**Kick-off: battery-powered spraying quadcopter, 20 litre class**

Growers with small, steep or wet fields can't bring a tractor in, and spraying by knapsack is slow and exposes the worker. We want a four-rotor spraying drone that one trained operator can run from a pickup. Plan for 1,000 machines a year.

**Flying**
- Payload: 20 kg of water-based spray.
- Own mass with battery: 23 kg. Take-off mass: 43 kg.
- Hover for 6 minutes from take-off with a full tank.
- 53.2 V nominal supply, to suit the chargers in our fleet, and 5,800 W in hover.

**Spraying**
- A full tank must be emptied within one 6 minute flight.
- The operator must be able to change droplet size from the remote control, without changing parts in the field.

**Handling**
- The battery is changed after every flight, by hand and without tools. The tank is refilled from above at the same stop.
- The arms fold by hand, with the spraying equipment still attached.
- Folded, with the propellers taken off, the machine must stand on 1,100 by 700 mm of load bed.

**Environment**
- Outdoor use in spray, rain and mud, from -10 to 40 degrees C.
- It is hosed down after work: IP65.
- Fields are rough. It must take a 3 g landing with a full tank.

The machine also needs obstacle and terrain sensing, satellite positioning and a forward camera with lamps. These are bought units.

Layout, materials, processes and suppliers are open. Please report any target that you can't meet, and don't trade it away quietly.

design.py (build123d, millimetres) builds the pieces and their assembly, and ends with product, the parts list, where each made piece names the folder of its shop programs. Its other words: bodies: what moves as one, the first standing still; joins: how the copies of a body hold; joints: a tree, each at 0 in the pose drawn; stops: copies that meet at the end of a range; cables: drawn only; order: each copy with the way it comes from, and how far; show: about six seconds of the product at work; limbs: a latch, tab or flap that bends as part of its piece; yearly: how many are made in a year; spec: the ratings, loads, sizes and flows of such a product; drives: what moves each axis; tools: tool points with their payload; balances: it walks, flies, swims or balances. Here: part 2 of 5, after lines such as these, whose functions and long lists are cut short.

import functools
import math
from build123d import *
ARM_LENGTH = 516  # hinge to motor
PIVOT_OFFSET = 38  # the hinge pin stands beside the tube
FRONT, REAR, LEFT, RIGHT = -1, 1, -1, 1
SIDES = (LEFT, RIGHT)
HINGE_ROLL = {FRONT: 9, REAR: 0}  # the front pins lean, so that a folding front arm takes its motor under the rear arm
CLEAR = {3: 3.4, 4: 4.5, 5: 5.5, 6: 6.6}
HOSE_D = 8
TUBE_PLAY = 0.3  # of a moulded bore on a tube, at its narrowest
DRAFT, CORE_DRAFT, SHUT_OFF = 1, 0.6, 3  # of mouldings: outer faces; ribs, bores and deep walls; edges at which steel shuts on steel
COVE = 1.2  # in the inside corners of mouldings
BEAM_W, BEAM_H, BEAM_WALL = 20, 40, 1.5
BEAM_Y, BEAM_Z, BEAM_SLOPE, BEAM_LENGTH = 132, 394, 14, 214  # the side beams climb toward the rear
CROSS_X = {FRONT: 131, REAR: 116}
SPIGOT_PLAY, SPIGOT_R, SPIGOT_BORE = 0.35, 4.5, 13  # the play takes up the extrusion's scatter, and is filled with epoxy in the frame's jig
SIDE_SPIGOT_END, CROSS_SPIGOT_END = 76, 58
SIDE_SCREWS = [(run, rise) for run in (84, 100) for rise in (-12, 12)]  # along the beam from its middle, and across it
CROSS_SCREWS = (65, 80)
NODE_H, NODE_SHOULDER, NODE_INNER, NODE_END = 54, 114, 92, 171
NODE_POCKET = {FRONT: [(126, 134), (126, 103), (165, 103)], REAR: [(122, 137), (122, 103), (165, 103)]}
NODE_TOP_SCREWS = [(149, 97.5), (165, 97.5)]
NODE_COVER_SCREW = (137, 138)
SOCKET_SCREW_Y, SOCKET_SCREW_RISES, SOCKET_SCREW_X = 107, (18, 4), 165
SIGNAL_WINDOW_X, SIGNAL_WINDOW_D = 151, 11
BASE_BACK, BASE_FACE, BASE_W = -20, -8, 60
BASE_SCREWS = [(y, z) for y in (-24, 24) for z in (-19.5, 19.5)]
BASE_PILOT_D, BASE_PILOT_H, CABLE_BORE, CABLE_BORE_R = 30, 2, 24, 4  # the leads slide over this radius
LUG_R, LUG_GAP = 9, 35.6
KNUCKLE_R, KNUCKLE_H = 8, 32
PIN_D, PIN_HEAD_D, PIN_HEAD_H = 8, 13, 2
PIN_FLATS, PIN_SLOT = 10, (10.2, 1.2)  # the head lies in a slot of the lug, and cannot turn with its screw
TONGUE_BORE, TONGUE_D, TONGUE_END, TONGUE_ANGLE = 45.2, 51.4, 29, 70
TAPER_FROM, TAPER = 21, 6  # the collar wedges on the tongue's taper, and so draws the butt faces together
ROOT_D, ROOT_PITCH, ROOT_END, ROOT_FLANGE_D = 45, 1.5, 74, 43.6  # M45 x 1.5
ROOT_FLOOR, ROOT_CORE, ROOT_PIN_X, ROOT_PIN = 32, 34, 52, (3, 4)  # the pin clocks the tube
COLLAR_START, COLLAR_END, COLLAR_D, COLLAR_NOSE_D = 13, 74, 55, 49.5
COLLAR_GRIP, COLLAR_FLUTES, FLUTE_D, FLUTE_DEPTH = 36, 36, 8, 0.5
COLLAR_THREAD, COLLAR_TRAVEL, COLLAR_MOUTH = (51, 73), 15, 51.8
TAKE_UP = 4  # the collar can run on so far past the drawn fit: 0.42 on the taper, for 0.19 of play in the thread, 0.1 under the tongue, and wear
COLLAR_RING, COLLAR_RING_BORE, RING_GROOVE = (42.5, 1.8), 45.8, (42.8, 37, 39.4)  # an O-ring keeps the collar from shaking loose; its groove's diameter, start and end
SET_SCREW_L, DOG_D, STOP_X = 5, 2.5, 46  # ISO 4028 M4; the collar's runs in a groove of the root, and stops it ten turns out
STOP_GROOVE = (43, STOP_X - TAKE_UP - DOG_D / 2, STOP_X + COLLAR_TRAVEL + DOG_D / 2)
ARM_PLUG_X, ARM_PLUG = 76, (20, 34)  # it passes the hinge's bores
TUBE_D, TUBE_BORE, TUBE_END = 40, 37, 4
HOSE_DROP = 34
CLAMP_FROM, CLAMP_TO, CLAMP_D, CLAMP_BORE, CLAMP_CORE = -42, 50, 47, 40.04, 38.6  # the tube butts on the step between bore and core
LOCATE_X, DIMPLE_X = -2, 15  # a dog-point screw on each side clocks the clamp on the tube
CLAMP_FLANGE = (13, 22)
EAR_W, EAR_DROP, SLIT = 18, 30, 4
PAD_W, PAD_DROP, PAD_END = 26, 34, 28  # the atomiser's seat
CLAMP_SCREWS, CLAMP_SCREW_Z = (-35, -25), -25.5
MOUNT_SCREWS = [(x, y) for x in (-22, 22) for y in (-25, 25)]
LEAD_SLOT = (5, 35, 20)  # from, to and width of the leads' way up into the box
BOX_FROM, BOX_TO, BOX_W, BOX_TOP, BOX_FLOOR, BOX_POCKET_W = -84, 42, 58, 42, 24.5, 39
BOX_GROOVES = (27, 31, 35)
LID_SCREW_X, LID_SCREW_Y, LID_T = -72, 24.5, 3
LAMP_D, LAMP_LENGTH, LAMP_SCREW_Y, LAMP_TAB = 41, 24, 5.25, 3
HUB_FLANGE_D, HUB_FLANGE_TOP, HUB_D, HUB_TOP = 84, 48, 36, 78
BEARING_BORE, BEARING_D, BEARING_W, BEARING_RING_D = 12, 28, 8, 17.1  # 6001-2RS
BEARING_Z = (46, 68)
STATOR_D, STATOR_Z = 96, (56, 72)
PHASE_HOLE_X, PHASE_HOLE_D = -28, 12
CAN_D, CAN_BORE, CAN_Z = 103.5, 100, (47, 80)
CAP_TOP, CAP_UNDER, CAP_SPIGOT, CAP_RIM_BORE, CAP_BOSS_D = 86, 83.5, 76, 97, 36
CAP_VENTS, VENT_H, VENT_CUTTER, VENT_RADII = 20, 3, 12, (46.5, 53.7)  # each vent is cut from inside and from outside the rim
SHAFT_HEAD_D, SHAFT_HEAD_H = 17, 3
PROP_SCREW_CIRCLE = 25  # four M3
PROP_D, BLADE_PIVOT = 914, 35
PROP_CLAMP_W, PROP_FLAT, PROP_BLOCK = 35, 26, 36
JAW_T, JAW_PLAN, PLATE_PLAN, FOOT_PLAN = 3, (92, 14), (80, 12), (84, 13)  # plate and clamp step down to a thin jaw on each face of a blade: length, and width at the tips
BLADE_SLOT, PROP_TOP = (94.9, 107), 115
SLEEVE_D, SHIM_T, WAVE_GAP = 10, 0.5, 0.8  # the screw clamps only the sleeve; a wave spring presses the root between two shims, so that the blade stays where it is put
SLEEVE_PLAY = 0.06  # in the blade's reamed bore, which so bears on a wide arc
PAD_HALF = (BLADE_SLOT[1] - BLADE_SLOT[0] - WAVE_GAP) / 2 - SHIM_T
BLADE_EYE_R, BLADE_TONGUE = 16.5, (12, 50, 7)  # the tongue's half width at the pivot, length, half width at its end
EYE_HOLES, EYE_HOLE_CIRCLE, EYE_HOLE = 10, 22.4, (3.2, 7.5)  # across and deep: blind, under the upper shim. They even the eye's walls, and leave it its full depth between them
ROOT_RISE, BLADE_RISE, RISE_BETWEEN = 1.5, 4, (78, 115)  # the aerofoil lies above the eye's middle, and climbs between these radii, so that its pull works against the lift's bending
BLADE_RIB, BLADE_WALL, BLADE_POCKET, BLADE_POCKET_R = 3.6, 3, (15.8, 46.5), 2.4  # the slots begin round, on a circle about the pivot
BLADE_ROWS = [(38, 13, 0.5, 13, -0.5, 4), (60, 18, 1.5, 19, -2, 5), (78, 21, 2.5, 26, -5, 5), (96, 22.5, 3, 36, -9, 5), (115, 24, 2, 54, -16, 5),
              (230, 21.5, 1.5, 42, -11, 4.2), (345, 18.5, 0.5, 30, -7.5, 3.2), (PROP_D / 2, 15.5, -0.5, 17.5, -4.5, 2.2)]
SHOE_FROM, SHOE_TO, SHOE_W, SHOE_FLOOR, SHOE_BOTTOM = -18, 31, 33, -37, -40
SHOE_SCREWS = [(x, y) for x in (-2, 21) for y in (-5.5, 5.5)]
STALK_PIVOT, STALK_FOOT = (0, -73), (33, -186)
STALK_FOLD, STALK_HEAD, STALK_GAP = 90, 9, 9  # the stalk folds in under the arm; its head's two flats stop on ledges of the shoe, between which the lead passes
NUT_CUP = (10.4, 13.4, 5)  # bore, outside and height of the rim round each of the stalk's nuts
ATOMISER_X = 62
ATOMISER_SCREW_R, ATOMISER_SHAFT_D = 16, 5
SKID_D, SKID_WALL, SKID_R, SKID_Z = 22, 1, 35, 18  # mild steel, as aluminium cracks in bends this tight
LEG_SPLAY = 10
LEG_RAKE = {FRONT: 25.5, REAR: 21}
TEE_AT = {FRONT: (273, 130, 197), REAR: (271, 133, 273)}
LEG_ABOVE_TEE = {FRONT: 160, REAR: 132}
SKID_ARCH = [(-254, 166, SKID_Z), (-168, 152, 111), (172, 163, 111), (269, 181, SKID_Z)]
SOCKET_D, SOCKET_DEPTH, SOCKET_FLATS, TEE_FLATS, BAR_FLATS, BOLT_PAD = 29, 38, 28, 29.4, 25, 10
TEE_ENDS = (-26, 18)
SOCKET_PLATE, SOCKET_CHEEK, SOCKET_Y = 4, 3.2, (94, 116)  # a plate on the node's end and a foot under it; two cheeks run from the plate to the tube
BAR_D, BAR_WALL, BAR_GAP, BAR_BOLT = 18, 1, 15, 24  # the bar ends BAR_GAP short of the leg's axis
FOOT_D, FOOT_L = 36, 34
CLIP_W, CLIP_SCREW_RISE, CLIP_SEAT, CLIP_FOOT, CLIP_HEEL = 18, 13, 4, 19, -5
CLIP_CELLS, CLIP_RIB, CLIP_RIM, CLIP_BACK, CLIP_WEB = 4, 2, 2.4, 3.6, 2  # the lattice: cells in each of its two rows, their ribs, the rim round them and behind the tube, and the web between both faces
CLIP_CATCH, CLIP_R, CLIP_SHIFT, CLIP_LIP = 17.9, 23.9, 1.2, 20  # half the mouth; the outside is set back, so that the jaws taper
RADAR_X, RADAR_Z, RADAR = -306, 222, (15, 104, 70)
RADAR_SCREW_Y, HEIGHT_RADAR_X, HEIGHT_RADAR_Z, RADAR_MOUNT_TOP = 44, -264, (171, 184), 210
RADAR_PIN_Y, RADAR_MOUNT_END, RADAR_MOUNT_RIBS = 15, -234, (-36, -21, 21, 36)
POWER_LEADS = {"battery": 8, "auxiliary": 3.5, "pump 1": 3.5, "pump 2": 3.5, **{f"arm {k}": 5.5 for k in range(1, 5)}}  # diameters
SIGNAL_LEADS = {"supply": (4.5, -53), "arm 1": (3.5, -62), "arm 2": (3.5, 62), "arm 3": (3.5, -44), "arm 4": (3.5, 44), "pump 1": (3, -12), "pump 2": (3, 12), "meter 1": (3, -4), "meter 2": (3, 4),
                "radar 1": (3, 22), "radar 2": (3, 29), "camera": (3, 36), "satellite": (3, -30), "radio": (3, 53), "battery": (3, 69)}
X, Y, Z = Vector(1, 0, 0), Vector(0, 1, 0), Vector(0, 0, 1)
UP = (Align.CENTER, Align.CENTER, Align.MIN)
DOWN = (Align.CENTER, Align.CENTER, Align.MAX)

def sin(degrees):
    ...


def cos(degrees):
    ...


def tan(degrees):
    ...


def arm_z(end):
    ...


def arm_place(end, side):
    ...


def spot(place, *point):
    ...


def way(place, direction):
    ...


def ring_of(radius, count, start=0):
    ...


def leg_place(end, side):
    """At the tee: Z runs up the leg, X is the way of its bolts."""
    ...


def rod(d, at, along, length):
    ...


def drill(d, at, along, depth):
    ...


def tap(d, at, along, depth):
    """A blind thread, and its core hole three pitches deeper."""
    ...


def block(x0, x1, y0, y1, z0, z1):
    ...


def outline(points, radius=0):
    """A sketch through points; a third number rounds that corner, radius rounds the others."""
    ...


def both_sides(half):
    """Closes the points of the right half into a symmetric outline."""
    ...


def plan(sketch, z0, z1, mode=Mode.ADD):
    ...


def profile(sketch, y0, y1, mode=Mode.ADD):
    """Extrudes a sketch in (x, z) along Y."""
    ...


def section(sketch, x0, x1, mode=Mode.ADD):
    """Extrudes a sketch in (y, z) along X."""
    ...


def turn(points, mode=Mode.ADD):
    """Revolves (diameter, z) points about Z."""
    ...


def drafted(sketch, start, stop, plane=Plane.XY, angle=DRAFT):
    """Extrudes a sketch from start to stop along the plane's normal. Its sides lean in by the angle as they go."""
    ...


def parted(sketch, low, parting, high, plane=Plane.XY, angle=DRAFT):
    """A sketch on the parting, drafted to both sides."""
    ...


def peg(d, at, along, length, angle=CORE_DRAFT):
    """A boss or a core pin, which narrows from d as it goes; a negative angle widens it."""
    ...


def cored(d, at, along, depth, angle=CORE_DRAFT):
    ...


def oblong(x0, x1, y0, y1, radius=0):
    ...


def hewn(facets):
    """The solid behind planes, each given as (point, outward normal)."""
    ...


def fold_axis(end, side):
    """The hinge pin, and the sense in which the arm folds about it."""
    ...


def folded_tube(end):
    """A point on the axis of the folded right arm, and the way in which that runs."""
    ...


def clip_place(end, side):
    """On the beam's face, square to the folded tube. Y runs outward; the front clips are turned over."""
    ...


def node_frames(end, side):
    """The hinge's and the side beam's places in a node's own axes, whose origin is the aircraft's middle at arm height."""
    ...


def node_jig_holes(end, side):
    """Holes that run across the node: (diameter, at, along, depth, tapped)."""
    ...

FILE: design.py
@functools.cache
def right_node(end):
    hinge, beam = node_frames(end, RIGHT)
    wide, high, top = BEAM_W / 2 - BEAM_WALL - SPIGOT_PLAY / 2, BEAM_H / 2 - BEAM_WALL - SPIGOT_PLAY / 2, NODE_H / 2
    near, far = (spot(arm_place(end, RIGHT), BASE_BACK - ARM_LENGTH, end * y, 0) for y in (-BASE_W / 2, BASE_W / 2))
    inner, outer = CROSS_X[end] - wide, CROSS_X[end] + wide
    shoulder = [(inner, 100, 4), (NODE_SHOULDER, 108, 5)] if inner < NODE_SHOULDER else [(inner, 109.5, 5), (NODE_SHOULDER, 118, 2)]
    near += (far - near) * ((end * NODE_END - near.X) / (far.X - near.X))
    corners = [(NODE_END, NODE_INNER, 2), (NODE_END, near.Y), (abs(far.X), far.Y), (NODE_SHOULDER, 148, 2), (NODE_SHOULDER, BEAM_Y + wide, SPIGOT_R), (60, BEAM_Y + wide), (60, BEAM_Y - wide),
               (NODE_SHOULDER, BEAM_Y - wide, SPIGOT_R), *shoulder[::-1], (inner, CROSS_SPIGOT_END, 1.5), (outer, CROSS_SPIGOT_END, 1.5), (outer, NODE_INNER, SPIGOT_R)]
    tip = [spot(beam, end * SIDE_SPIGOT_END, 0, z) for z in (high, -high)]
    root = [p.Z + (end * NODE_SHOULDER - p.X) * math.tan(math.radians(BEAM_SLOPE)) for p in tip]
    beside_spigot = [(end * NODE_SHOULDER, 50), (end * NODE_SHOULDER, root[0], SPIGOT_R), *[(p.X, p.Z, 1.5) for p in tip], (end * NODE_SHOULDER, root[1], SPIGOT_R), (end * NODE_SHOULDER, -50), (0, -50), (0, 50)]
    with BuildPart() as node:
        plan(outline([(end * p[0], *p[1:]) for p in corners]), -top, top)
        profile(outline(beside_spigot), 116, 160, Mode.SUBTRACT)
        plan(outline([(end * x, y) for x, y in NODE_POCKET[end]], 6), -top, top, Mode.SUBTRACT)  # the leads turn here
        for up in (-1, 1):
            add(block(0, end * 200, 0, NODE_INNER, up * high, up * top), mode=Mode.SUBTRACT)
            for y in CROSS_SCREWS:
                tap(4, (end * CROSS_X[end], y, up * high), Z * -up, 10)
            tap(4, (end * NODE_COVER_SCREW[0], NODE_COVER_SCREW[1], up * top), Z * -up, 10)
        for x, y in NODE_TOP_SCREWS:
            tap(4, (end * x, y, top), -Z, 10)
        tap(5, (end * SOCKET_SCREW_X, SOCKET_SCREW_Y, -top), Z, 12)
        for run, rise in SIDE_SCREWS:
            drill(4, spot(beam, end * run, BEAM_W / 2, rise), -Y, BEAM_W)
        for y, z in BASE_SCREWS:
            tap(5, spot(hinge, BASE_BACK, y, z), way(hinge, -X), 11)
        drill(BASE_PILOT_D, spot(hinge, BASE_BACK, 0, 0), way(hinge, -X), BASE_PILOT_H + 0.5)
        drill(CABLE_BORE, spot(hinge, BASE_BACK, 0, 0), way(hinge, -X), 24)
        for d, at, along, depth, tapped in node_jig_holes(end, RIGHT):
            (tap if tapped else drill)(d, at, along, depth)
            if d == SIGNAL_WINDOW_D:  # the drill's point runs into the pocket's far wall
                add(Solid.make_cone(d / 2, 0, 0.3 * d, Plane(origin=Vector(at) + along * depth, z_dir=along)), mode=Mode.SUBTRACT)
    return node.part


def make_node(end, side):
    with BuildPart() as node:
        add(right_node(end) if side == RIGHT else mirror(right_node(end), Plane.XZ, mode=Mode.PRIVATE))
    return node.part


# ---- Arm hinge
def taper_d(x):
    return TONGUE_D - 2 * (x - TAPER_FROM) * tan(TAPER)


def make_hinge_base():
    half, top, inside = BASE_W / 2, NODE_H / 2, PIVOT_OFFSET - LUG_R
    with BuildPart() as base:
        section(outline([(-half, -top, 6), (half, -top), (half, top), (-half, top, 6)]), BASE_BACK, BASE_FACE)
        with BuildSketch(mode=Mode.PRIVATE) as lug:
            add(outline([(BASE_BACK, inside), (0, inside), (0, PIVOT_OFFSET + LUG_R), (-9, PIVOT_OFFSET + LUG_R, 8), (BASE_BACK, 36)]))
            with Locations((0, PIVOT_OFFSET)):
                Circle(LUG_R)
        plan(lug.sketch, -top, top)
        section(outline([(half, -LUG_GAP / 2, 5.5), (60, -LUG_GAP / 2), (60, LUG_GAP / 2), (half, LUG_GAP / 2, 5.5)]), BASE_BACK, BASE_FACE, Mode.SUBTRACT)
        add(block(BASE_FACE, 20, 0, 60, -LUG_GAP / 2, LUG_GAP / 2), mode=Mode.SUBTRACT)
        with BuildSketch(Plane.YZ.offset(BASE_FACE)):  # the tongue that the collar screws over
            Circle(TONGUE_D / 2)
            Circle(TONGUE_BORE / 2, mode=Mode.SUBTRACT)
            Rectangle(2 * half, 2 * half, align=(Align.MIN, Align.CENTER), mode=Mode.SUBTRACT)
            Rectangle(TONGUE_D * cos(TONGUE_ANGLE), 2 * half, mode=Mode.SUBTRACT)
        extrude(amount=TONGUE_END - BASE_FACE)
        revolve(outline([(TAPER_FROM, TONGUE_D / 2), (TONGUE_END, taper_d(TONGUE_END) / 2), (TONGUE_END, half), (TAPER_FROM, half)]), Axis.X, mode=Mode.SUBTRACT)
        add(rod(BASE_PILOT_D - 0.1, (BASE_BACK, 0, 0), -X, BASE_PILOT_H))
        drill(CABLE_BORE, (BASE_FACE, 0, 0), -X, 20)
        fillet(base.edges(Select.LAST).filter_by(GeomType.CIRCLE).sort_by(Axis.X)[-1], CABLE_BORE_R)
        drill(PIN_D, (0, PIVOT_OFFSET, top), -Z, NODE_H)
        for up in (-1, 1):
            add(block(-PIN_SLOT[0] / 2, PIN_SLOT[0] / 2, 0, 60, up * (top - PIN_SLOT[1]), up * top), mode=Mode.SUBTRACT)
        for y, z in BASE_SCREWS:
            drill(CLEAR[5], (BASE_FACE, y, z), -X, 20)
            drill(9.5, (BASE_FACE, y, z), -X, 5.5)
    return base.part


ROOT_SOCKET = [(TUBE_D + 1, ROOT_END), (TUBE_D + 0.2, ROOT_END - 0.4), (TUBE_D + 0.2, ROOT_FLOOR), (ROOT_CORE, ROOT_FLOOR), (ROOT_CORE, 14), (CABLE_BORE, 0)]  # 0.1 all round for the epoxy
ROOT_PIN_HOLE = (ROOT_PIN[0] + 0.1, (ROOT_PIN_X, ROOT_D / 2, 0), -Y, 4)


def make_arm_root():
    with BuildPart() as root:
        with BuildSketch(Plane.YZ.offset(BASE_FACE)) as flange:
            Circle(ROOT_FLANGE_D / 2)
            Rectangle(PIVOT_OFFSET, KNUCKLE_H, align=(Align.MIN, Align.CENTER))
            fillet(flange.vertices().filter_by_position(Axis.X, 5, 20), 6)
        extrude(amount=2 * KNUCKLE_R)
        add(rod(2 * KNUCKLE_R, (0, PIVOT_OFFSET, -KNUCKLE_H / 2), Z, KNUCKLE_H))
        grooves = [corner for d, start, stop in (RING_GROOVE, STOP_GROOVE) for corner in ((ROOT_D, start), (d, start), (d, stop), (ROOT_D, stop))]
        barrel = [(0, KNUCKLE_R), (ROOT_D, KNUCKLE_R), *grooves, (ROOT_D, ROOT_END - 1), (ROOT_D - 2, ROOT_END), (0, ROOT_END)]
        revolve(outline([(x, d / 2) for d, x in barrel]), Axis.X)
        revolve(outline([(x, d / 2) for d, x in [(0, ROOT_END), *ROOT_SOCKET, (CABLE_BORE, BASE_FACE), (0, BASE_FACE)]]), Axis.X, mode=Mode.SUBTRACT)
        fillet(root.edges(Select.LAST).filter_by(GeomType.CIRCLE).sort_by(Axis.X)[0], CABLE_BORE_R)
        drill(*ROOT_PIN_HOLE)
        drill(PIN_D, (0, PIVOT_OFFSET, KNUCKLE_H / 2), -Z, KNUCKLE_H)
    return root.part


PIN_SEAT = NODE_H / 2 - PIN_SLOT[1]
PIN_LENGTH, PIN_GROUND, PIN_RELIEF = 2 * PIN_SEAT + 0.1, PIN_D - 0.02, (PIN_D - 0.5, 2)  # the relief lets the grinding wheel run out
PIN_PROFILE = [(PIN_GROUND - 1, -PIN_LENGTH), (PIN_GROUND, 0.5 - PIN_LENGTH), (PIN_GROUND, -PIN_RELIEF[1]), (PIN_RELIEF[0], -PIN_RELIEF[1]), (PIN_RELIEF[0], 0),
               (PIN_HEAD_D, 0), (PIN_HEAD_D, PIN_HEAD_H - 0.5), (PIN_HEAD_D - 1, PIN_HEAD_H)]


def make_hinge_pin():
    with BuildPart() as pin:
        turn([(0, -PIN_LENGTH), *PIN_PROFILE, (0, PIN_HEAD_H)])
        tap(5, (0, 0, -PIN_LENGTH), Z, 11)
        add(block(-PIN_FLATS / 2, PIN_FLATS / 2, -PIN_HEAD_D, PIN_HEAD_D, -NODE_H, NODE_H), mode=Mode.INTERSECT)
    return pin.part


COLLAR_OUTSIDE = [(COLLAR_D - 1, COLLAR_START), (COLLAR_D, COLLAR_START + 0.5), (COLLAR_D, COLLAR_START + COLLAR_GRIP - 2), (COLLAR_D - 2, COLLAR_START + COLLAR_GRIP),
                  (COLLAR_NOSE_D, COLLAR_END - 0.5), (COLLAR_NOSE_D - 1, COLLAR_END)]
CONE_FROM, CONE_TO = TAPER_FROM - (COLLAR_MOUTH - TONGUE_D) / 2 / tan(TAPER), TONGUE_END + TAKE_UP + 0.3
COLLAR_INSIDE = [(COLLAR_MOUTH, COLLAR_START), *[(taper_d(x), x) for x in (CONE_FROM, CONE_TO)], (COLLAR_RING_BORE + 1, CONE_TO + 0.3), (COLLAR_RING_BORE, CONE_TO + 1.3),
                 (COLLAR_RING_BORE, COLLAR_THREAD[0]), (ROOT_D, COLLAR_THREAD[0]), (ROOT_D, COLLAR_THREAD[1]), (ROOT_D + 0.5, COLLAR_THREAD[1]), (ROOT_D + 0.5, COLLAR_END)]
STOP_HOLE = (4, (COLLAR_D / 2, 0, STOP_X), -X, 7)
FLUTES = ring_of(COLLAR_D / 2 + FLUTE_D / 2 - FLUTE_DEPTH, COLLAR_FLUTES)


def make_lock_collar():
    with BuildPart() as collar:
        turn(COLLAR_OUTSIDE + COLLAR_INSIDE[::-1])
        with Locations(*[(x, y, COLLAR_START) for x, y in FLUTES]):
            Cylinder(FLUTE_D / 2, COLLAR_GRIP, align=UP, mode=Mode.SUBTRACT)
        drill(*STOP_HOLE)
    return collar.part


def make_arm_tube(end):
    """Sawn from stock, and drilled in the arm's jig on both sides, so that it fits left and right."""
    with BuildPart() as tube:
        add(rod(TUBE_D, (ROOT_FLOOR - ARM_LENGTH, 0, 0), X, ARM_LENGTH - ROOT_FLOOR + TUBE_END))
        drill(TUBE_BORE, (-ARM_LENGTH, 0, 0), X, 2 * ARM_LENGTH)
        for side in SIDES:
            drill(ROOT_PIN_HOLE[0], (ROOT_PIN_X - ARM_LENGTH, 0, 0), (0, side * cos(HINGE_ROLL[end]), -sin(HINGE_ROLL[end])), TUBE_D)
            drill(DOG_D + 0.1, (LOCATE_X, 0, 0), Y * side, TUBE_D)
    return tube.part


ARM_LEADS = {-1: (-3, 0), 1: (3, 0), 0: (0, -7)}  # minus, plus and signal, as (y, z) where they cross the hinge


def make_arm_plug():
    # Plug and socket as one body, through which the leads are drawn
    with BuildPart() as plug:
        add(rod(ARM_PLUG[0], (0, 0, 0), X, ARM_PLUG[1]))
        chamfer(plug.edges().filter_by(GeomType.CIRCLE), 0.5)
        for pole, (y, z) in ARM_LEADS.items():
            drill(POWER_LEADS["arm 1"] if pole else SIGNAL_LEADS["arm 1"][0], (0, y, z), X, ARM_PLUG[1])
    return plug.part


def make_hose_ring():
    with BuildPart() as ring:
        with BuildSketch(Plane.YZ.offset(-2)):
            Circle(TUBE_D / 2 + 1.8)
            with Locations((0, -HOSE_DROP)):
                Circle(HOSE_D / 2 + 2)
                Rectangle(4, HOSE_DROP, align=(Align.CENTER, Align.MIN))
                Circle(HOSE_D / 2 + 0.4, mode=Mode.SUBTRACT)
            Circle(TUBE_D / 2 + 0.2, mode=Mode.SUBTRACT)
        extrude(amount=4)
    return ring.part


def clip_mouth(end):
    """Where the folded tube passes its clip, as (out from the beam's face, up from its middle), and the angle at which it comes in."""
    clip, pin, (at, along) = clip_place(end, RIGHT), fold_axis(end, RIGHT), folded_tube(end)
    at += along * ((clip.position - at).dot(way(clip, X)) / along.dot(way(clip, X)))
    centre, leaves = spot(clip.inverse(), *at), way(clip.inverse(), (at - pin.position).cross(pin.direction))
    return centre.Y, centre.Z, math.degrees(math.atan2(leaves.Z, leaves.Y))


def clip_holes():
    """(diameter, at, along, depth). The rivet nuts' heads lie in the foot; one screw is reached through the stem."""
    return [(d, (0, 0, up * CLIP_SCREW_RISE), Y, depth) for up in (-1, 1) for d, depth in ((CLEAR[4], CLIP_SEAT), (9.4, 1))], (7.4, (0, CLIP_SEAT, CLIP_SCREW_RISE), Y, 60, -CORE_DRAFT)


def make_arm_clip(end):
    # Both jaws spring over the tube, and hold it with about 40 N. The front clip reaches 25 lower, to the arm that dips as it folds
    out, up, lean = clip_mouth(end)
    mouth = Pos(out, up) * Rot(0, 0, lean)
    stem = [(CLIP_SEAT, CLIP_HEEL, 1.5), *([(26, -3, 12), (out - 8, up - 18)] if end == FRONT else [(out - 12, up - 17)]), (out - 8, up), (out - 13, up + 18), *[(22, CLIP_FOOT + 9, 12)] * (end == FRONT), (CLIP_SEAT, CLIP_FOOT)]
    with BuildSketch() as side:
        add(outline([(0, -CLIP_FOOT), (CLIP_SEAT, -CLIP_FOOT), *stem, (0, CLIP_FOOT)]))
        with Locations(mouth * Pos(-CLIP_SHIFT, 0)):
            Circle(CLIP_R)
        for jaw in (-1, 1):  # catch and lead-in lip
            add(mouth * outline([(x, jaw * z) for x, z in ((0, CLIP_CATCH), (10.5, CLIP_CATCH), (CLIP_LIP, 22.5), (CLIP_LIP - 1, 24.8), (9.5, 21.9), (0, CLIP_R - 0.5))]))
        add(mouth * outline(both_sides([(0, CLIP_CATCH), (10.5, CLIP_CATCH), (CLIP_LIP, 22.5), (30, 22.5)])), mode=Mode.SUBTRACT)
        with Locations(mouth):
            Circle(TUBE_D / 2 + 0.1, mode=Mode.SUBTRACT)
    with BuildSketch() as lattice:
        add(offset(outline([(CLIP_SEAT - CLIP_RIM, CLIP_HEEL), *[p[:2] for p in stem], (CLIP_SEAT - CLIP_RIM, CLIP_FOOT)]), -CLIP_RIM, kind=Kind.INTERSECTION, mode=Mode.PRIVATE))
        with Locations(mouth):
            Circle(TUBE_D / 2 + CLIP_BACK, mode=Mode.SUBTRACT)
        pitch = (out - TUBE_D / 2 - CLIP_BACK - CLIP_SEAT) / CLIP_CELLS
        with Locations(*[(CLIP_SEAT + k * pitch, 0) for k in range(1, CLIP_CELLS)]):
            Rectangle(CLIP_RIB, 200, mode=Mode.SUBTRACT)
        spine = [(0, 6), *[(CLIP_SEAT + 2 * pitch, 15)] * (end == FRONT), (out, up + 3)]
        add(outline([*[(y, z - CLIP_RIB / 2) for y, z in spine], *[(y, z + CLIP_RIB / 2) for y, z in spine[::-1]]]), mode=Mode.SUBTRACT)
    cells = Sketch([Face(cell.outer_wire().offset_2d(-COVE).offset_2d(COVE)) for cell in lattice.faces() if cell.area > 10])
    with BuildPart() as clip:
        add(parted(side.sketch, -CLIP_W / 2, 0, CLIP_W / 2, Plane.YZ, CORE_DRAFT))
        for face in (-1, 1):
            add(drafted(cells, face * CLIP_WEB / 2, face * CLIP_W / 2, Plane.YZ, -DRAFT), mode=Mode.SUBTRACT)
        screws, access = clip_holes()
        for hole in screws:
            drill(*hole)
        cored(*access)
    return clip.part


# ---- Landing gear
def leg_top(end, side):
    return spot(leg_place(end, side), 0, 0, LEG_ABOVE_TEE[end])


def skid_corners(side):
    feet = []
    for end in (FRONT, REAR):
        leg = leg_place(end, side)
        feet.append(spot(leg, 0, 0, (SKID_Z - leg.position.Z) / way(leg, Z).Z))
    return [leg_top(FRONT, side), feet[0], *[Vector(x, side * y, z) for x, y, z in SKID_ARCH], feet[1], leg_top(REAR, side)]


def skid_runs(side):
    """The straight runs, as (start, end); a bend joins each to the next."""
    corners = skid_corners(side)
    ways = [(b - a).normalized() for a, b in zip(corners, corners[1:])]
    back = [0, *[SKID_R * math.tan(math.radians(a.get_angle(b) / 2)) for a, b in zip(ways, ways[1:])], 0]
    return [(corners[k] + w * back[k], corners[k + 1] - w * back[k + 1]) for k, w in enumerate(ways)]


def leg_bolts(end, side):
    """The tee's and the socket's bolt, as (point on the leg's axis, way to the head)."""
    leg = leg_place(end, side)
    return [(spot(leg, 0, 0, -17), way(leg, X) * math.copysign(1, -end * way(leg, X).X)), (spot(leg, 0, 0, LEG_ABOVE_TEE[end] - 22), way(leg, -Y))]


def make_skid(side):
    runs = skid_runs(side)
    with BuildPart() as skid:
        with BuildLine() as path:
            for k, (a, b) in enumerate(runs):
                Line(a, b)
                if k + 1 < len(runs):
                    TangentArc(b, runs[k + 1][0], tangent=b - a)
        with BuildSketch(Plane(origin=runs[0][0], z_dir=runs[0][1] - runs[0][0])):
            Circle(SKID_D / 2)
            Circle(SKID_D / 2 - SKID_WALL, mode=Mode.SUBTRACT)
        sweep(path=path.line)
        for end in (FRONT, REAR):
            for at, head in leg_bolts(end, side):
                drill(CLEAR[4], at + head * SKID_D, -head, 2 * SKID_D)
    return skid.part


def foot_profile(steps=4):
    pitch = (FOOT_L - 5) / (steps - 1)
    ribs = [p for k in range(steps) for z in [k * pitch - FOOT_L / 2] for p in ((FOOT_D - 6, z), (FOOT_D, z + 0.7), (FOOT_D, z + 4.3), (FOOT_D - 6, z + 5))]
    return [(SKID_D - 0.4, -FOOT_L / 2), *ribs, (SKID_D - 0.4, FOOT_L / 2)]


def make_foot():
    with BuildPart() as foot:
        turn(foot_profile())
    return foot.part


def bolt_pads(at, head, across):
    """A flat for a bolt's head and one for its nut. Through a tube the bolt is a cross pin, and its lock nut is only snugged."""
    for face in (-1, 1):
        add(peg(BOLT_PAD, Vector(at) + head * (face * across / 2), head * -face, 3, -15))


def socket_axes(end):
    """Of the right socket, in its node's axes: the leg's end, the way up the leg, the way from the node, and the bolt's way out."""
    leg = Pos(0, 0, -arm_z(end)) * leg_place(end, RIGHT)
    return spot(leg, 0, 0, LEG_ABOVE_TEE[end]), way(leg, Z), way(leg, X) * -end, way(leg, -Y)


def socket_facets(end):
    top, up, away, _ = socket_axes(end)
    heel, flare = Vector(end * NODE_END, SOCKET_Y[1], -NODE_H / 2 - SOCKET_PLATE), top.Y + SOCKET_D / 2 + 1.5 - SOCKET_Y[1]
    return {"node": (heel, X * -end), "back": (heel, -away - up * tan(3)), "floor": (top, -up), "inboard": ((0, SOCKET_Y[0], 0), -Y),
            "outboard": (heel, Vector(-end * flare, abs(top.X) - NODE_END, 0).normalized()), "under": (heel, -Z)}


def socket_channel(end):
    """The room between the cheeks, in which the screws are reached."""
    top, up, away, _ = socket_axes(end)
    walls = {"node": SOCKET_PLATE, "back": SOCKET_CHEEK, "floor": SOCKET_PLATE - 0.3, "inboard": SOCKET_CHEEK, "outboard": SOCKET_CHEEK}
    facets = {name: (Vector(at) - out * walls[name], out) for name, (at, out) in socket_facets(end).items() if name in walls}
    facets["floor"], facets["inboard"] = (facets["floor"][0], -up - away * tan(DRAFT)), ((top.X, SOCKET_Y[0] + SOCKET_CHEEK - 0.3, top.Z), -Y - away * tan(DRAFT))
    return hewn(facets.values())

def socket_holes(end, side):
    return [*[(CLEAR[5], (end * NODE_END, side * SOCKET_SCREW_Y, rise), X * end, SOCKET_PLATE + 1) for rise in SOCKET_SCREW_RISES],
            (CLEAR[5], (end * SOCKET_SCREW_X, side * SOCKET_SCREW_Y, -NODE_H / 2 - SOCKET_PLATE), Z, SOCKET_PLATE + 1)]


@functools.cache
def right_leg_socket(end):
    (top, up, away, out), facets, high = socket_axes(end), socket_facets(end), NODE_H / 2 - 1
    brow, toe = Vector(end * (NODE_END + SOCKET_PLATE + 2), top.Y, high), top + away * 5 + up * SOCKET_PLATE
    slope = (brow - toe).cross(out).normalized()
    sides, wide = [facets["inboard"], facets["outboard"]], SOCKET_D + 2 * SOCKET_DEPTH * tan(CORE_DRAFT)
    with BuildPart() as socket:
        add(hewn([*sides, facets["node"], facets["back"], facets["floor"], ((0, 0, high), Z), (toe, slope * math.copysign(1, slope.dot(away)))]))
        add(hewn([*sides, facets["under"], ((0, 0, -NODE_H / 2), Z), ((end * (SOCKET_SCREW_X - 7), 0, 0), X * -end), ((end * (NODE_END + 1), 0, 0), X * end)]))
        add(peg(wide, top, -up, SOCKET_DEPTH))
        add(peg(wide, top, up, SOCKET_PLATE, 3))
        add(hewn([(top, up), *[(top + out * (1.5 * n), out * n - up * tan(CORE_DRAFT)) for n in (-1, 1)], (top - away * 12, away), (top - away * 30, -away * 1.2 - up)]))  # gusset
        for face in (out, -out):
            cored(BOLT_PAD, top - up * 22 + face * (SOCKET_FLATS / 2), face, 3, -15)
        add(socket_channel(end), mode=Mode.SUBTRACT)
        cored(SKID_D + TUBE_PLAY / 2, top, -up, SOCKET_DEPTH, -CORE_DRAFT)
        cored(SKID_D + 2.4, top - up * SOCKET_DEPTH, up, 1, 45)
        drill(CLEAR[4], top - up * 22 + out * SOCKET_D, -out, 2 * SOCKET_D)
    return socket.part


def make_leg_socket(end, side, drilled=True):
    with BuildPart() as socket:
        add(right_leg_socket(end) if side == RIGHT else mirror(right_leg_socket(end), Plane.XZ, mode=Mode.PRIVATE))
        for hole in socket_holes(end, side) * drilled:
            drill(*hole)
    return socket.part


BRANCH = Vector(0, cos(LEG_SPLAY), sin(LEG_SPLAY))
UNION_AT, UNION_RISE, UNION_REACH, UNION_TAB = Vector(23, 0, 0), 22, (30, 19.5), 2  # on the front left tee: its corner, the angle of its aft leg, and the length of both legs


BAR_BORE = (BAR_D + TUBE_PLAY, BRANCH * (BAR_BOLT + 9), -BRANCH, BAR_BOLT + 4)
BAR_CORE = (15.6, (0, 40, 3.7), -Y, 34)  # cored square to the leg, and drilled out at the legs' splay


def make_leg_tee(drilled=True):
    low, high = TEE_ENDS
    bore, bolts = SKID_D + TUBE_PLAY, (((0, 0, -17), TEE_FLATS), (BRANCH * BAR_BOLT, BAR_FLATS))
    with BuildPart() as tee:
        turn([(0, low), (SOCKET_D - 2, low), (SOCKET_D, low + 1.5), (SOCKET_D, high - 1.5), (SOCKET_D - 2, high), (0, high)])
        add(rod(BAR_D + 5.6, (0, 0, 0), BRANCH, BAR_BOLT + 9))
        for at, across in bolts:
            bolt_pads(at, X, across)
        for length in (low, high):
            cored(bore, (0, 0, 0), Z * math.copysign(1, length), abs(length), -CORE_DRAFT)
        cored(SKID_D + 2, (0, 0, low), Z, 1, 45)
        cored(*BAR_CORE)
        if drilled:
            drill(*BAR_BORE)
        for at, across in bolts:
            drill(CLEAR[4], Vector(at) + X * across, -X, 2 * across)
    return tee.part


UNION_LEGS = [Vector(cos(UNION_RISE), 0, sin(UNION_RISE)), Y]


def make_hose_union():
    """In the tee's axes. Its tab lies under the head of the tee's bolt."""
    with BuildPart() as union:
        section(outline([(-5, 0), (-5, -22, 4), (5, -22, 4), (5, 0)]), TEE_FLATS / 2, TEE_FLATS / 2 + UNION_TAB)
        add(block(TEE_FLATS / 2 + 1, UNION_AT.X, -3, 3, -4, 0))
        with Locations(UNION_AT):
            Sphere(5.8)
        for along, reach in zip(UNION_LEGS, UNION_REACH):
            add(rod(11, UNION_AT, along, reach))
            add(rod(14.6, UNION_AT + along * (reach - 11), along, 11))
        for along, reach in zip(UNION_LEGS, UNION_REACH):
            drill(HOSE_D + 0.2, UNION_AT + along * reach, -along, 14)
            drill(6, UNION_AT, along, reach)
        drill(CLEAR[4], (0, 0, -17), X, UNION_AT.X)
    return union.part


def bar_place(end):
    """Y runs along the bar, X is the way of its bolts."""
    x, _, z = TEE_AT[end]
    return Pos(end * x, 0, z) * Rot(0, -end * LEG_RAKE[end], 0)


def bar_holes(end):
    holes = [(CLEAR[4], (BAR_D / 2, side * (TEE_AT[end][1] - BAR_BOLT), 0), -X, BAR_D + 1) for side in SIDES]
    plumb = way(bar_place(end).inverse(), Z)
    return holes + [(2.4, Y * (side * RADAR_PIN_Y) + plumb * BAR_D / 2, -plumb, 3) for side in SIDES if end == FRONT]


def make_crossbar(end):
    half = TEE_AT[end][1] - BAR_GAP
    with BuildPart() as bar:
        add(rod(BAR_D, (0, -half, 0), Y, 2 * half))
        drill(BAR_D - 2 * BAR_WALL, (0, -half, 0), Y, 2 * half)
        for hole in bar_holes(end):
            drill(*hole)
    return bar.part


RADAR_BACK = RADAR_X + RADAR[0]
RADAR_SCREWS = [(side * RADAR_SCREW_Y, RADAR_Z + rise) for side in SIDES for rise in (-2, 24)]
HEIGHT_RADAR_SCREWS = [(HEIGHT_RADAR_X + run, side * RADAR_SCREW_Y) for side in SIDES for run in (6, 22)]


def radar_mount_notches():
    """In the upper shelf, for the driver."""
    return [drafted(oblong(x - 4, x + 4, y - math.copysign(4, y), 2 * y), RADAR_MOUNT_TOP - 5, RADAR_MOUNT_TOP + 1, angle=-DRAFT) for x, y in HEIGHT_RADAR_SCREWS]


def make_radar_mount():
    """The crossbar lies under the upper shelf, in the notches of four ribs."""
    x, z, floor, back = -TEE_AT[FRONT][0], TEE_AT[FRONT][2], HEIGHT_RADAR_Z[1], RADAR_BACK + 3
    bar, lean = (BAR_D + TUBE_PLAY) / 2, tan(CORE_DRAFT)
    with BuildPart() as ribs:
        for y in RADAR_MOUNT_RIBS:
            add(drafted(oblong(y - 1.3, y + 1.3, floor + 1, RADAR_MOUNT_TOP - 1), back, x + 9, Plane.YZ, CORE_DRAFT))
        profile(outline([(x - bar, z - bar + bar * lean, bar - 0.3), (x + 20, z - bar - 20 * lean), (x + 20, z + bar + 0.5), (x - bar, z + bar - 0.1, bar - 0.3)]), -60, 60, Mode.SUBTRACT)
    with BuildPart() as mount:
        shelves = [(back, floor + 3.4), (RADAR_MOUNT_END, floor + 3.4 - (RADAR_MOUNT_END - back) * lean), (RADAR_MOUNT_END, floor), (RADAR_BACK, floor), (RADAR_BACK, RADAR_Z + 30), (back, RADAR_Z + 30),
                   (back, RADAR_MOUNT_TOP), (RADAR_MOUNT_END, RADAR_MOUNT_TOP), *[(at, z + bar + (at - x) * lean) for at in (RADAR_MOUNT_END, back)]]
        profile(outline(shelves), -50, 50)
        add(drafted(oblong(-50, 50, 0, 400), RADAR_BACK, RADAR_MOUNT_END, Plane.YZ, CORE_DRAFT), mode=Mode.INTERSECT)
        add(ribs.part)
        add(radar_mount_notches(), mode=Mode.SUBTRACT)
        for y, z in RADAR_SCREWS:
            drill(CLEAR[3], (RADAR_BACK, y, z), X, 3)
        for sx, y in HEIGHT_RADAR_SCREWS:
            drill(CLEAR[3], (sx, y, floor), Z, 4)
        for side in SIDES:
            drill(CLEAR[3], (x, side * RADAR_PIN_Y, RADAR_MOUNT_TOP), -Z, 5)
    return mount.part


# ---- Motor mount
def clamp_section():
    """The extruded section, in (y, z), with the motor's seat on top and the atomiser's below."""
    low, high = CLAMP_FLANGE
    with BuildSketch() as sketch:
        Circle(CLAMP_D / 2)
        add(outline([(-BOX_W / 2, low, 1), (BOX_W / 2, low, 1), (BOX_W / 2, high), (-BOX_W / 2, high)]))
        add(outline([(-EAR_W / 2, 0), (-EAR_W / 2, -EAR_DROP), (EAR_W / 2, -EAR_DROP), (EAR_W / 2, 0)]))
        add(outline([(-PAD_W / 2, -EAR_DROP), (-PAD_W / 2, -PAD_DROP), (PAD_W / 2, -PAD_DROP), (PAD_W / 2, -EAR_DROP)], 0.5))
        with Locations((0, high)):
            Rectangle(BOX_W, 10, align=(Align.CENTER, Align.MIN), mode=Mode.SUBTRACT)
        Circle(CLAMP_CORE / 2, mode=Mode.SUBTRACT)
    return sketch.sketch


ATOMISER_LEAD_X = 38


def make_tube_clamp():
    start, stop, wide = LEAD_SLOT
    with BuildPart() as clamp:
        section(clamp_section(), CLAMP_FROM, CLAMP_TO)
        drill(CLAMP_BORE, (TUBE_END, 0, 0), -X, TUBE_END - CLAMP_FROM)
        add(Solid.make_cone(CLAMP_BORE / 2 + 0.5, CLAMP_BORE / 2, 0.5, Plane.YZ.offset(CLAMP_FROM)), mode=Mode.SUBTRACT)
        add(block(PAD_END, CLAMP_TO, -PAD_W, PAD_W, -PAD_DROP, -EAR_DROP), mode=Mode.SUBTRACT)
        add(block(CLAMP_FROM, CLAMP_TO, -SLIT / 2, SLIT / 2, -PAD_DROP, -10), mode=Mode.SUBTRACT)
        plan(outline([(start, -wide / 2), (stop, -wide / 2), (stop, wide / 2), (start, wide / 2)], 6), 10, 30, Mode.SUBTRACT)
        drill(6, (ATOMISER_LEAD_X, 0, -PAD_DROP), Z, 20)
        for x, y in MOUNT_SCREWS:
            drill(CLEAR[4], (x, y, 30), -Z, 30)
            drill(8, (x, y, CLAMP_FLANGE[0]), -Z, 40)
        for x in CLAMP_SCREWS:
            drill(CLEAR[4], (x, 0, CLAMP_SCREW_Z), Y, EAR_W / 2)
            drill(4, (x, 0, CLAMP_SCREW_Z), -Y, EAR_W / 2)
        for side in SIDES:
            tap(3, (CLAMP_TO, side * LAMP_SCREW_Y, CLAMP_SCREW_Z), -X, 6)
            drill(4, (LOCATE_X, 0, 0), Y * side, CLAMP_D)
            drill(3, (DIMPLE_X, side * CLAMP_D / 2, 0), Y * -side, 1.5)
        for x, y in SHOE_SCREWS:
            tap(4, (x, y, -PAD_DROP), Z, 8)
    return clamp.part


def make_controller_box():
    start, stop, wide = LEAD_SLOT
    near, far = BOX_POCKET_W / 2, BOX_W / 2 - 3.5
    pocket = [(BOX_FROM + 3, near), (-65, near), (-65, far), (-29, far), (-29, near), (-15, near), (-15, far), (15, far), (15, near), (stop, near)]
    with BuildPart() as box:
        plan(outline(both_sides([(BOX_FROM, BOX_W / 2), (BOX_TO, BOX_W / 2)]), 4), CLAMP_FLANGE[1], BOX_TOP)
        plan(outline(both_sides([(x, y, 3.5 if y == far or x in (BOX_FROM + 3, stop) else 2) for x, y in pocket])), BOX_FLOOR, BOX_TOP, Mode.SUBTRACT)
        plan(outline([(start, -wide / 2), (stop, -wide / 2), (stop, wide / 2), (start, wide / 2)], 6), 10, 30, Mode.SUBTRACT)
        for x, y in MOUNT_SCREWS:
            drill(CLEAR[4], (x, y, BOX_TOP), -Z, 30)
        for side in SIDES:
            tap(3, (LID_SCREW_X, side * LID_SCREW_Y, BOX_TOP), -Z, 8)
            for z in BOX_GROOVES:
                add(block(BOX_FROM, BOX_TO, side * (BOX_W / 2 - 0.8), side * BOX_W, z, z + 2), mode=Mode.SUBTRACT)
    return box.part


def make_controller_lid():
    half, seat = BOX_W / 2, BOX_TOP + LID_T
    with BuildPart() as hollow:
        add(drafted(outline(both_sides([(BOX_FROM + 3, half - 3, 1), (-77, half - 3), (-77, 19), (-68.3, 19)])), BOX_TOP, 55))
        section(outline([(-half, 0), (-half, 45.4), (-17.4, 52.6), (17.4, 52.6), (half, 45.4), (half, 0)]), BOX_FROM, 0, Mode.INTERSECT)
    with BuildPart() as lid:
        add(drafted(outline(both_sides([(BOX_FROM, half, 4), (-20, half)])), BOX_TOP, seat))
        add(drafted(outline(both_sides([(BOX_FROM + 0.5, half - 0.5, 3.5), (-66, half - 0.5)])), seat, 55))  # hood over the capacitors
        section(outline([(-half - 1, 0), (-half - 1, 47.5), (-18, 55), (18, 55), (half + 1, 47.5), (half + 1, 0)]), BOX_FROM - 1, 0, Mode.INTERSECT)
        for z, start, wide in ((seat, -70, 17), (CAN_Z[1] - 6, -57, 6)):  # guard over the phase leads
            with BuildSketch(Plane.XY.offset(z)):
                add(outline(both_sides([(start, wide), (-46, wide)])))
        loft()
        cored(CAN_D + 3, (0, 0, seat), Z, 40, -DRAFT)
        drill(HUB_FLANGE_D + 0.4, (0, 0, BOX_TOP), Z, 10)
        add(hollow.part, mode=Mode.SUBTRACT)
        for z, start, wide in ((BOX_TOP, -66, 15), (67, -58.3, 6)):
            with BuildSketch(Plane.XY.offset(z)):
                add(outline(both_sides([(start, wide), (-55.5 - (z - BOX_TOP) * tan(1.5 * DRAFT), wide)])))
        loft(mode=Mode.SUBTRACT)
        for side in SIDES:
            drill(CLEAR[3], (LID_SCREW_X, side * LID_SCREW_Y, BOX_TOP), Z, LID_T)
            cored(6.2, (LID_SCREW_X, side * LID_SCREW_Y, seat), Z, 12, -DRAFT)
    return lid.part


def make_lamp_cover():
    """Z runs outward from the clamp's end, and the tab points to +X."""
    rib, spigot = LAMP_D / 2 + 2, CLAMP_CORE - TUBE_PLAY
    with BuildPart() as fin:
        profile(outline([(18, 0), (rib, 0), (rib - 0.3, 9), (14, LAMP_LENGTH - 1), (12, 20)]), -2, 2)
        section(outline([(-1.1, 0), (1.1, 0), (0.75, LAMP_LENGTH), (-0.75, LAMP_LENGTH)]), 0, 2 * rib, Mode.INTERSECT)
    with BuildPart() as cover:
        turn([(0, -3), (spigot - 0.6, -3), (spigot, 0), (LAMP_D, 0), (LAMP_D - 0.4, 9.5, 3), (26, LAMP_LENGTH, 3), (0, LAMP_LENGTH)])
        with PolarLocations(0, 10, 18):
            add(fin.part)
        add(drafted(outline([(18, -EAR_W / 2), (EAR_DROP, -EAR_W / 2, 2), (EAR_DROP, EAR_W / 2, 2), (18, EAR_W / 2)]), 0, LAMP_TAB))
        turn([(0, -3), (35.2, -3), (35, 2), (33.6, 2), (33.3, 10.5, 2), (22.5, LAMP_LENGTH - 2.8, 1), (0, LAMP_LENGTH - 2.8)], Mode.SUBTRACT)
        for side in SIDES:
            drill(CLEAR[3], (-CLAMP_SCREW_Z, side * LAMP_SCREW_Y, 0), Z, LAMP_TAB)
            cored(6.2, (-CLAMP_SCREW_Z, side * LAMP_SCREW_Y, LAMP_TAB), Z, 30, -DRAFT)
    return cover.part


def make_lamp():
    with BuildPart() as lamp:
        add(rod(34.8, (0, 0, 0.4), Z, 1.6))
        with Locations(*[(x, y, 2) for x, y in ring_of(8, 3)]):
            Cylinder(3, 3, align=UP)
    return lamp.part


# ---- Motor, its inside
CIRCLIP_T, CIRCLIP_GROOVE = 1.2, 29.4  # DIN 472, bore 28
BEARING_TOP = BEARING_Z[1] + BEARING_W
HUB_OUTSIDE = [(HUB_FLANGE_D - 1, BOX_TOP), (HUB_FLANGE_D, BOX_TOP + 0.5), (HUB_FLANGE_D, HUB_FLANGE_TOP), (HUB_D + 5, HUB_FLANGE_TOP), (HUB_D + 5, STATOR_Z[0]), (HUB_D - 0.04, STATOR_Z[0]),
               (HUB_D - 0.04, HUB_TOP - 1), (HUB_D - 2, HUB_TOP)]
BEARING_SEAT = BEARING_D + 0.02  # a sliding fit with retaining compound, which leaves the bearings their clearance
HUB_INSIDE = [(BEARING_D + 1, BOX_TOP), (BEARING_SEAT, BOX_TOP + 0.5), (BEARING_SEAT, BEARING_TOP), (24, BEARING_TOP), (24, HUB_TOP)]


def make_motor_hub():
    with BuildPart() as hub:
        turn(HUB_OUTSIDE + HUB_INSIDE[::-1])
        drill(CIRCLIP_GROOVE, (0, 0, BEARING_Z[0]), -Z, CIRCLIP_T + 0.1)
        drill(PHASE_HOLE_D, (PHASE_HOLE_X, 0, BOX_TOP), Z, 10)
        for x, y in MOUNT_SCREWS:
            drill(4, (x, y, BOX_TOP), Z, 10)
    return hub.part


def make_lead_bush():
    with BuildPart() as bush:
        turn([(9, BOX_TOP), (PHASE_HOLE_D, BOX_TOP), (PHASE_HOLE_D, HUB_FLANGE_TOP), (PHASE_HOLE_D + 2, HUB_FLANGE_TOP), (PHASE_HOLE_D + 2, HUB_FLANGE_TOP + 1), (9, HUB_FLANGE_TOP + 1)])
    return bush.part


CAP_SPIGOT_D = CAN_BORE - 0.1  # an unbroken rim, bonded into the magnet ring
CAP_OUTSIDE = [(CAP_SPIGOT_D - 1, CAP_SPIGOT), (CAP_SPIGOT_D, CAP_SPIGOT + 0.5), (CAP_SPIGOT_D, CAN_Z[1]), (CAN_D, CAN_Z[1]), (CAN_D, CAP_TOP - 1.5), (CAN_D - 3, CAP_TOP)]
CAP_BORE, CAP_BOSS_Z = BEARING_BORE - 0.02, HUB_TOP + 1
PROP_SCREWS = ring_of(PROP_SCREW_CIRCLE / 2, 4, 45)


def make_rotor_cap():
    with BuildPart() as cap:
        turn([(CAP_BORE, BEARING_TOP), *CAP_OUTSIDE, (CAP_BORE + 0.8, CAP_TOP), (CAP_BORE, CAP_TOP - 0.4)])
        turn([(16, 70), (CAP_RIM_BORE, 70), (CAP_RIM_BORE, CAP_UNDER), (CAP_BOSS_D, CAP_UNDER), (CAP_BOSS_D, CAP_BOSS_Z), (16, CAP_BOSS_Z)], Mode.SUBTRACT)
        with Locations((0, 0, CAP_UNDER)):
            for radius in VENT_RADII:
                with PolarLocations(radius, CAP_VENTS):
                    Cylinder(VENT_CUTTER / 2, VENT_H, align=DOWN, mode=Mode.SUBTRACT)
        for x, y in PROP_SCREWS:
            drill(3, (x, y, CAP_TOP), -Z, 10)
    return cap.part


SHAFT_END = BEARING_Z[0] + 0.4  # short of the lower ring, so that the end screw clamps the stack
JOURNAL, SHAFT_RELIEF = BEARING_BORE + 0.005, (BEARING_BORE - 0.4, 1.5)  # k5, ground; the relief lets the wheel run out
SHAFT_PROFILE = [(JOURNAL - 1, SHAFT_END), (JOURNAL, SHAFT_END + 0.8), (JOURNAL, CAP_TOP - SHAFT_RELIEF[1]), (SHAFT_RELIEF[0], CAP_TOP - SHAFT_RELIEF[1]), (SHAFT_RELIEF[0], CAP_TOP),
                 (SHAFT_HEAD_D - 0.04, CAP_TOP), (SHAFT_HEAD_D - 0.04, CAP_TOP + SHAFT_HEAD_H - 0.5), (SHAFT_HEAD_D - 1, CAP_TOP + SHAFT_HEAD_H)]


def make_motor_shaft():
    with BuildPart() as shaft:
        turn([(0, SHAFT_END), *SHAFT_PROFILE, (0, CAP_TOP + SHAFT_HEAD_H)])
        tap(5, (0, 0, SHAFT_END), Z, 11)
    return shaft.part


def ring(bore, outside, length):
    with BuildPart() as part:
        turn([(bore, 0), (outside, 0), (outside, length), (bore, length)])
    return part.part


SPACER = (BEARING_BORE + 0.1, 16, BEARING_Z[1] - BEARING_Z[0] - BEARING_W)
SLEEVE = (5.2, SLEEVE_D - SLEEVE_PLAY, BLADE_SLOT[1] - BLADE_SLOT[0])


def make_bearing_spacer():
    return ring(*SPACER)


def make_blade_sleeve():
    return ring(*SLEEVE)


def make_stator():
    low, high = STATOR_Z
    with BuildPart() as stator:
        turn([(HUB_D, low), (66, low), (70, low - 4), (87, low - 4), (91, low), (STATOR_D, low), (STATOR_D, high), (91, high), (87, high + 4), (70, high + 4), (66, high), (HUB_D, high)])
        with Locations((0, 0, low)):
            with PolarLocations(STATOR_D / 2, 36):
                Box(4, 2, high - low, align=UP, mode=Mode.SUBTRACT)  # slot mouths
            with PolarLocations(26, 6, 30):
                Cylinder(5.5, high - low, align=UP, mode=Mode.SUBTRACT)  # cooling air
    return stator.part


def make_magnet_ring():
    low, high = STATOR_Z[0] - 1, STATOR_Z[1] + 1
    with BuildPart() as can:
        turn([(CAN_BORE, CAN_Z[0]), (CAN_D, CAN_Z[0]), (CAN_D, CAN_Z[1]), (CAN_BORE, CAN_Z[1]), (CAN_BORE, high), (STATOR_D + 0.8, high), (STATOR_D + 0.8, low), (CAN_BORE, low)])
        with Locations((0, 0, low)):
            with PolarLocations(STATOR_D / 2, 42):
                Box(3.4, 1.2, high - low, align=UP, mode=Mode.SUBTRACT)  # gaps between the magnets
    return can.part


def make_circlip():
    with BuildPart() as clip:
        with BuildSketch():
            Circle(CIRCLIP_GROOVE / 2)
            with Locations((0, -0.6)):
                Circle(12.4, mode=Mode.SUBTRACT)
            with Locations((4.7, -11.4), (-4.7, -11.4)):
                Circle(2.1)
                Circle(0.9, mode=Mode.SUBTRACT)
            Rectangle(5.4, CIRCLIP_GROOVE, align=(Align.CENTER, Align.MAX), mode=Mode.SUBTRACT)
        extrude(amount=CIRCLIP_T)
    return clip.part


def make_motor_controller():
    with BuildPart() as unit:
        plan(outline(both_sides([(BOX_FROM + 4, 18), (-14, 18)]), 4), BOX_FLOOR, 36)
        for side in SIDES:
            add(rod(10, (-74.5, side * 8, 36), Z, 15))
    return unit.part


# ---- Propeller
def lozenge(long, tip):
    return outline(both_sides([(-long / 2, tip / 2, 3), (-PROP_FLAT / 2, PROP_CLAMP_W / 2), (PROP_FLAT / 2, PROP_CLAMP_W / 2), (long / 2, tip / 2, 3)]))


PIVOT_HEAD_Z, PROP_HEAD_Z = CAP_TOP + 3.5, PROP_TOP - 5
PLATE_SLOT = (11.5, 4, 3, 4)  # off the middle, between centres, wide, deep


def make_blade_clamp():
    with BuildPart() as clamp:
        plan(lozenge(*FOOT_PLAN), CAP_TOP, BLADE_SLOT[0] - JAW_T)
        plan(lozenge(*JAW_PLAN), BLADE_SLOT[0] - JAW_T, BLADE_SLOT[1])
        drill(SHAFT_HEAD_D, (0, 0, CAP_TOP), Z, SHAFT_HEAD_H + 0.5)
        drill(10, (0, 0, CAP_TOP), Z, 30)
        for end in (-1, 1):
            add(block(end * PROP_BLOCK / 2, end * 60, -20, 20, *BLADE_SLOT), mode=Mode.SUBTRACT)
            drill(CLEAR[5], (end * BLADE_PIVOT, 0, CAP_TOP), Z, 20)
            drill(10, (end * BLADE_PIVOT, 0, CAP_TOP), Z, PIVOT_HEAD_Z - CAP_TOP)
        for x, y in PROP_SCREWS:
            drill(CLEAR[3], (x, y, CAP_TOP), Z, 30)
    return clamp.part


def make_clamp_plate():
    with BuildPart() as plate:
        plan(lozenge(*JAW_PLAN), BLADE_SLOT[1], BLADE_SLOT[1] + JAW_T)
        plan(lozenge(*PLATE_PLAN), BLADE_SLOT[1] + JAW_T, PROP_TOP)
        drill(8, (0, 0, PROP_TOP), -Z, 10)
        for end in (-1, 1):
            plan(outline(both_sides([(end * 10, 0), (end * 18, 12), (end * 30, 6.5)]), 2.2), PROP_TOP - 4, PROP_TOP, Mode.SUBTRACT)
            drill(5, (end * BLADE_PIVOT, 0, PROP_TOP), -Z, 10)
        for x, y in PROP_SCREWS:
            drill(CLEAR[3], (x, y, PROP_TOP), -Z, 10)
            drill(6, (x, y, PROP_HEAD_Z), Z, 10)
        off, long, wide, deep = PLATE_SLOT
        with BuildSketch(Plane.XY.offset(PROP_TOP)):
            with Locations((0, -off), (0, off)):
                SlotCenterToCenter(long, wide)
        extrude(amount=-deep, mode=Mode.SUBTRACT)
    return plate.part


BLADE_DRAFT, TRAILING_EDGE = 2, 0.9  # a blunt edge that the melt fills
BLADE_BORE = (SLEEVE_D, (0, 0, PAD_HALF), -Z, 2 * PAD_HALF + 1)


def aerofoil(row, face, sense):
    """The upper (face 1) or lower face of one blade section, from the leading to the trailing edge. sense 1 turns clockwise."""
    radius, ahead, ahead_z, behind, behind_z, thick = row
    inner, outer = RISE_BETWEEN
    rise = ROOT_RISE + (BLADE_RISE - ROOT_RISE) * min(max((radius - inner) / (outer - inner), 0), 1)
    lead, trail = Vector(radius - BLADE_PIVOT, -sense * ahead, rise + ahead_z), Vector(radius - BLADE_PIVOT, sense * behind, rise + behind_z)
    camber = 0.045 * (ahead + behind) * (radius > 80)
    heights = [(0, 0), (0.03, 0.55 * thick * face), (0.4, 0.9 * thick * face + 2 * camber), (1, TRAILING_EDGE / 2 * face)]
    return Edge.make_bezier(*[lead + (trail - lead) * t + Z * h for t, h in heights])


def blade_pad():
    """The root: an eye round the pivot and a tongue that stiffens the blade."""
    root, length, tip = BLADE_TONGUE
    with BuildPart() as pad:
        with BuildSketch() as shape:
            Circle(BLADE_EYE_R)
            add(outline(both_sides([(0, root), (length, tip, 3)])))
            fillet(shape.vertices().filter_by_position(Axis.X, 5, BLADE_EYE_R), 8)
        extrude(amount=PAD_HALF, both=True, taper=BLADE_DRAFT)
    return pad.part


def eye_holes():
    across, depth = EYE_HOLE
    with BuildPart() as pin:
        turn([(0, PAD_HALF + 1), (across, PAD_HALF + 1), (across, PAD_HALF), (across - 2 * depth * tan(CORE_DRAFT), PAD_HALF - depth, 1.4), (0, PAD_HALF - depth)])
    with BuildPart() as holes:
        with PolarLocations(EYE_HOLE_CIRCLE / 2, EYE_HOLES):
            add(pin.part)
    return holes.part


def blade_cores():
    """Two slots from below keep the tongue's walls even. They run along the pull, and leave a rib between them."""
    root, length, tip = BLADE_TONGUE
    start, stop = BLADE_POCKET
    with BuildPart() as cores:
        with BuildSketch(Plane.XY.offset(-PAD_HALF - 1)) as slots:
            add(outline(both_sides([(x, root - BLADE_WALL - (root - tip) * x / length) for x in (0, stop)])))
            Circle(start, mode=Mode.SUBTRACT)
            Rectangle(2 * length, BLADE_RIB, mode=Mode.SUBTRACT)
            fillet(slots.vertices().sort_by(Axis.X)[:4], BLADE_POCKET_R)
            fillet(slots.vertices().group_by(Axis.X)[-1], 0.7)
        extrude(amount=2 * PAD_HALF + 1 - BLADE_WALL, taper=BLADE_DRAFT)
    return cores.part


def blade_section(row, sense):
    upper, lower = aerofoil(row, 1, sense), aerofoil(row, -1, sense)
    return Wire([upper, Edge.make_line(upper @ 1, lower @ 1), lower])


def make_blade(sense):
    with BuildPart() as blade:
        add(Solid.make_loft([blade_section(row, sense) for row in BLADE_ROWS], ruled=True))
        add(blade_pad())
        add([eye_holes(), blade_cores()], mode=Mode.SUBTRACT)
        drill(*BLADE_BORE)
    return blade.part


# ---- Atomiser
STALK_TOP_W, STALK_FOOT_W, STALK_WALL, STALK_CHEEK, BOSS_W, FORK_W = 22, 35, 3.2, 4, 23, 29
STALK_TAPER = (-85, -160)
PIVOT_HOLE, PIVOT_BOSS_D = 5.3, 12
ATOMISER_SCREWS = [(ATOMISER_X + x, y) for x, y in ring_of(ATOMISER_SCREW_R, 4, 45)]
ATOMISER_LEAD_AT = (ATOMISER_X - 2, -9)
DOME_TOP, CAP_SEAT, CAP_WALL = -174, -194.5, 2.4
STALK_EAR = (26, 40.5, -178, -193)


def nut_cup(x, z):
    bore, outside, high = NUT_CUP
    add(peg(outside, (x, 1 - FORK_W / 2, z), -Y, high + 1, DRAFT))
    cored(bore, (x, -FORK_W / 2, z), -Y, high, -DRAFT)


def make_stalk_shoe():
    x, z = STALK_PIVOT
    stop, half = z + STALK_HEAD - 0.1, FORK_W / 2
    cheek = [(-14, SHOE_FLOOR), (-13.8, SHOE_BOTTOM - 1), (-STALK_HEAD - 0.4, -48), *[(end * STALK_HEAD, z - STALK_HEAD, 8) for end in (-1, 1)], (STALK_HEAD + 0.4, -48), (11.8, SHOE_BOTTOM - 1), (12, SHOE_FLOOR)]
    with BuildPart() as shoe:
        add(parted(oblong(SHOE_FROM, SHOE_TO, -SHOE_W / 2, SHOE_W / 2), SHOE_BOTTOM, SHOE_FLOOR, 2.8 - EAR_DROP))
        add(drafted(oblong(SHOE_FROM - 5, PAD_END + 0.2, -PAD_W / 2 - 0.2, PAD_W / 2 + 0.2), -PAD_DROP, -20, angle=-DRAFT), mode=Mode.SUBTRACT)
        add(block(SHOE_FROM, SHOE_TO, -EAR_W / 2 - 0.3, EAR_W / 2 + 0.3, -EAR_DROP - 0.3, 0), mode=Mode.SUBTRACT)
        add(drafted(oblong(SHOE_FROM + 2.4, SHOE_TO - 2.4, 0.5 - half, half - 0.5), SHOE_FLOOR, -50, angle=-DRAFT), mode=Mode.SUBTRACT)
        for side in SIDES:
            add(extrude(Plane.XZ.offset(-side * half) * outline(cheek), amount=half, dir=Y * -side, mode=Mode.PRIVATE)
                & hewn([((0, side * STALK_TOP_W / 2, z + 5), (0, -side * cos(CORE_DRAFT), -sin(CORE_DRAFT)))]))
            for end in (-1, 1):  # the stalk stops on these ribs
                add(drafted(oblong(end * 6.2, end * (STALK_HEAD + 0.1), side * STALK_GAP / 2, side * (half - 1)), SHOE_FLOOR, stop, angle=CORE_DRAFT))
        nut_cup(x, z)
        drill(PIVOT_HOLE, (x, 20, z), -Y, 40)
        for x, y in SHOE_SCREWS:
            drill(CLEAR[4], (x, y, SHOE_FLOOR), Z, 10)
    return shoe.part
